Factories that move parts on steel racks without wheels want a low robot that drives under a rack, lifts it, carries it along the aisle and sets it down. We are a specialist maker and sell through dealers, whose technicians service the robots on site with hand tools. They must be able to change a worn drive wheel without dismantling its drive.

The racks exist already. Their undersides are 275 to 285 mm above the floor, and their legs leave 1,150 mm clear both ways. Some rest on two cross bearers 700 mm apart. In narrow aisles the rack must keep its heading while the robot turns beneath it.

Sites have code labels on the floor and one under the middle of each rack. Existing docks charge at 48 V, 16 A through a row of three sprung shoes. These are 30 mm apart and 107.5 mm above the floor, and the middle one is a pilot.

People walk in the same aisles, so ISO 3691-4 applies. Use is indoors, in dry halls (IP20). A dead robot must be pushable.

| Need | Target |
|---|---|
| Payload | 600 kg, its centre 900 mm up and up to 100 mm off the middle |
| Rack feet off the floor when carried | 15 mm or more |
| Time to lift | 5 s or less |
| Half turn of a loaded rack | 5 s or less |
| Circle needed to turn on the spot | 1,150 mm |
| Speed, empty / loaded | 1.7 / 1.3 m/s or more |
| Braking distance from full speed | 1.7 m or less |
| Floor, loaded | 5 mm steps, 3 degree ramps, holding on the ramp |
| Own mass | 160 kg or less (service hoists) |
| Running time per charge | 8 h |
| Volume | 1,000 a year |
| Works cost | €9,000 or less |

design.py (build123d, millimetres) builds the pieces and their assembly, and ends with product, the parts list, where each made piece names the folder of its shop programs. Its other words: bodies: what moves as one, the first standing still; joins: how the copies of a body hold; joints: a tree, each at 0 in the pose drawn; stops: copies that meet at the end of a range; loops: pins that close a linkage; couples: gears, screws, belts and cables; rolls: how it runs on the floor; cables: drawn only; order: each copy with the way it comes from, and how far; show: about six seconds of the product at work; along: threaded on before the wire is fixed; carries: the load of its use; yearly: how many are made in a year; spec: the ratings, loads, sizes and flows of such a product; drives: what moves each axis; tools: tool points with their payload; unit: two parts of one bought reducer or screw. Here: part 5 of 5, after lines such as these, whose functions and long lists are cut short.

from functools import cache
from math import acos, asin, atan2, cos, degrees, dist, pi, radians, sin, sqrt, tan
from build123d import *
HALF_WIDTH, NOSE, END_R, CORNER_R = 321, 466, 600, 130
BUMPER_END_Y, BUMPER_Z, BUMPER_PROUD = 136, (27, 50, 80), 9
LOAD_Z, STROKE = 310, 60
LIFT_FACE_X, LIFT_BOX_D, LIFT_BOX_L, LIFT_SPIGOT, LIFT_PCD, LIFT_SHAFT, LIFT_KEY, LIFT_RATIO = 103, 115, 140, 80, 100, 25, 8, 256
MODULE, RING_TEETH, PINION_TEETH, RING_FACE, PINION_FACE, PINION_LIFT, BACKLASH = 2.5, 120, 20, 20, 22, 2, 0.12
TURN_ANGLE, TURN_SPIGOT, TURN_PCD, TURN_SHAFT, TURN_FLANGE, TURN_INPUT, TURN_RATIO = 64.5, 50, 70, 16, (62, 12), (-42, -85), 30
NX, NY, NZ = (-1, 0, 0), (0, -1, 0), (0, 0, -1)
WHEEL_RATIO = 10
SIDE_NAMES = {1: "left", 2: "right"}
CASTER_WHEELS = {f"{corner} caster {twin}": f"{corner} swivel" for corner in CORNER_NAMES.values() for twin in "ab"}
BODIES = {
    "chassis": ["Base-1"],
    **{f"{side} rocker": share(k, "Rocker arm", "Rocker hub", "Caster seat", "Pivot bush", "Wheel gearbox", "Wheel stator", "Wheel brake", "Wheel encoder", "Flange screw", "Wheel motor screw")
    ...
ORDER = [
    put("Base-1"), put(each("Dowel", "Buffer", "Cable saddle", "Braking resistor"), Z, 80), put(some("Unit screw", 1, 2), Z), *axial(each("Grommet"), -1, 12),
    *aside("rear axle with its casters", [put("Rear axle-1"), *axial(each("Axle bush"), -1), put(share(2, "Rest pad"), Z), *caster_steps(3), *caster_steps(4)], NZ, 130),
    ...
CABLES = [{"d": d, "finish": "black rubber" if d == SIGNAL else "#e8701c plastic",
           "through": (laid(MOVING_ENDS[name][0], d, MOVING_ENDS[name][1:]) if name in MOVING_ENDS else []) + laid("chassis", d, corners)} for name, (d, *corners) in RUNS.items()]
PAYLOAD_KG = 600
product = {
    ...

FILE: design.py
    "couples": [
        *[{"follows": f"{side} rotor", "drive": f"{side} wheel", "ratio": WHEEL_RATIO, "between": [f"Wheel sun-{k}", f"Wheel carrier-{k}"], "unit": True} for k, side in SIDE_NAMES.items()],
        {"follows": "lift rotor", "drive": "crank", "ratio": LIFT_RATIO, "between": ["Lift sun-1", "Lift carrier-1"], "unit": True},
        {"follows": "pinion", "drive": "turntable", "ratio": -RING_TEETH / PINION_TEETH, "between": ["Pinion-1", "Slewing gear-1"]},
        {"follows": "turn rotor", "drive": "pinion", "ratio": TURN_RATIO, "between": ["Turn input-1", "Turn carrier-1"], "unit": True},
    ],
    # The lift's motor turns the crank. At mid-stroke a radian of it raises the frame 30.4, so the gearbox's 260 N m give 8500 N, less friction;
    # its drive is limited to 16 A, which is 410 N m and the peak force. Toward the ends the limit falls with the crank's arm and the speed is less
    "drives": [
        *[{"joint": f"{side} wheel", "by": [f"Wheel stator-{k}", f"Wheel rotor-{k}"], "rated": 30, "peak": 70, "speed": 1390, "brake": True} for k, side in SIDE_NAMES.items()],
        {"joint": "lift", "by": ["Servo stator-1", "Servo rotor-1"], "rated": 7500, "peak": 12000, "speed": 25, "brake": True},
        {"joint": "turntable", "by": ["Servo stator-2", "Servo rotor-2"], "rated": 150, "peak": 300, "speed": 100, "brake": True},
    ],
    "tools": [{"on": "Platform-1", "at": [0, 0, LOAD_Z], "payload_kg": PAYLOAD_KG}],
    "carries": [{"on": ["Platform-1"], "newtons": round(9.81 * PAYLOAD_KG)}],
    "rolls": {"along": NY, "wheels": [[f"{side} wheel", f"Tyre-{k}"] for k, side in SIDE_NAMES.items()] + [[name, *BODIES[name]] for name in CASTER_WHEELS]},

    # Rails, with the runs that carry them:
    #   The key switch ("main switch") enables the battery's management board; with it off, only the reserve output is live.
    #   48 V, 72 A and 144 A for 10 s, all in 16 mm2 behind the 80 A fuse: battery, "battery plus", fuse, "fused plus", two contactors in series
    #     ("contactor link"), "drive plus", wheel drive, "plus link", lift and turn drive, and back by "minus link" and "drive minus".
    #     Both wheels and the turntable take 61 A and 138 A peak; the lift runs only at rest. What the battery can't take back goes to "braking resistor".
    #   48 V, 16 A charging: "charge plus" and "charge minus" from the dock, or "hand charge" from the socket at the rear. Each port is dead until the
    #     charger puts 24 V on its pilot ("charge pilot", or the socket's third pole). That feeds the management board, which then closes the port
    #     by itself: a flat or switched-off robot charges without its computer.
    #     "battery data" (CAN) tells the computer charge, current and cell temperature.
    #   48 V, 1 A reserve, live after a low-charge cut-out too: "release supply", release key switch, "brake release", the wheel drive's brake terminals.
    #     It opens the wheels' brakes and holds their torque off, so that a dead robot can be pushed.
    #   24 V, 4 A, live through every stop: left converter ("24 V converter" from a fused battery output), "24 V", logic and encoders of both drives
    #     ("bus link"), "24 V board", IO board, which makes its own 3.3 V, "relay", safety relay, which feeds the laser and the contactors' coils.
    #   12 V, 8 A: right converter ("12 V converter"), "12 V", computer, which feeds the cameras.
    # Motors; each "power" run holds three phases and the brake pair, each "signal" run the encoder:
    #   wheels, 25 A and 58 A peak in 4 mm2: Servo drive-1, channels a and b, "left wheel" and "right wheel" runs;
    #   turn and lift, 11 A, and 22 A and 16 A peak, in 1.5 mm2: Servo drive-2, channels a and b, "turn" and "lift" runs.
    # IO board: inputs "home sensor", "sonar", "start button" and, by "relay", the lift's two end sensors; outputs "left light",
    #   "right light", "sounder"; bus "CAN", "drive control" and "relay". Computer: "upper camera", "lower camera", "laser data". There is no fan.
    # Stop circuit, all wired straight to the safety relay: "front stop", "rear stop" and "laser field" with two channels each, "front edge" and
    #   "rear edge" watched by their end resistors. "torque off" and "torque off link" hold the drives' stop, slow and two torque-off lines.
    #   The laser makes the motors brake within 1.7 m: empty at 1.2 m/s2 from 1.9 m/s, laden at 0.55 from 1.3, or from the relay's laden limit of 1.35. Torque goes off and the spring brakes close
    #   at rest, or as soon as the speed leaves that ramp. The brakes hold 510 N; a 3 degree slope asks 380.
    #   A stop button or an edge does the same and then drops both contactors, each by its own run with its mirror contact ("contactor a", "contactor b");
    #   only "reset button" re-arms them. Backward and at the dock, where only an edge guards it, the drives limit the speed safely to 0.07 m/s.
    # Protective fields: "left speed" and "right speed" pass both safety encoders through to the relay, which so knows speed, direction and turn.
    #   "low sensor" and "high sensor" tell it, as an opposed pair, whether the lift is down; any other state counts as laden. From these it picks
    #   the laser's field by five opposed pairs in "field select": 0.15 to 2.2 m long by speed, as wide as the body or, laden, as the rack.
    #   The longest must hold 1.66 to stop, 0.2 for some 0.15 s of response, 0.15 of rack ahead of the nose and 0.1 for the laser's error: 2.11 m.
    #   The computer asks by "relay" for the short, narrow field of dock and rack; the relay then sets the slow line, and grants it under 0.07 m/s only.
    "cables": CABLES,
    "order": ORDER,
    "show": [{"light": True, "seconds": 0.3}, {"move": {"lift": -STROKE}, "seconds": 1.2}, {"move": {"roll": 400}, "seconds": 1.4}, {"move": {"lift": 0}, "seconds": 1.4},
             {"move": {"turntable": 180}, "seconds": 2}, {"move": {"roll": 800}, "seconds": 1.4}],
    "spec": {"size": [2 * (HALF_WIDTH + BUMPER_PROUD), 2 * (NOSE + BUMPER_PROUD), LOAD_Z], "grams": 130000, "volts": 48, "ip": 20, "run_hours": 8},
}
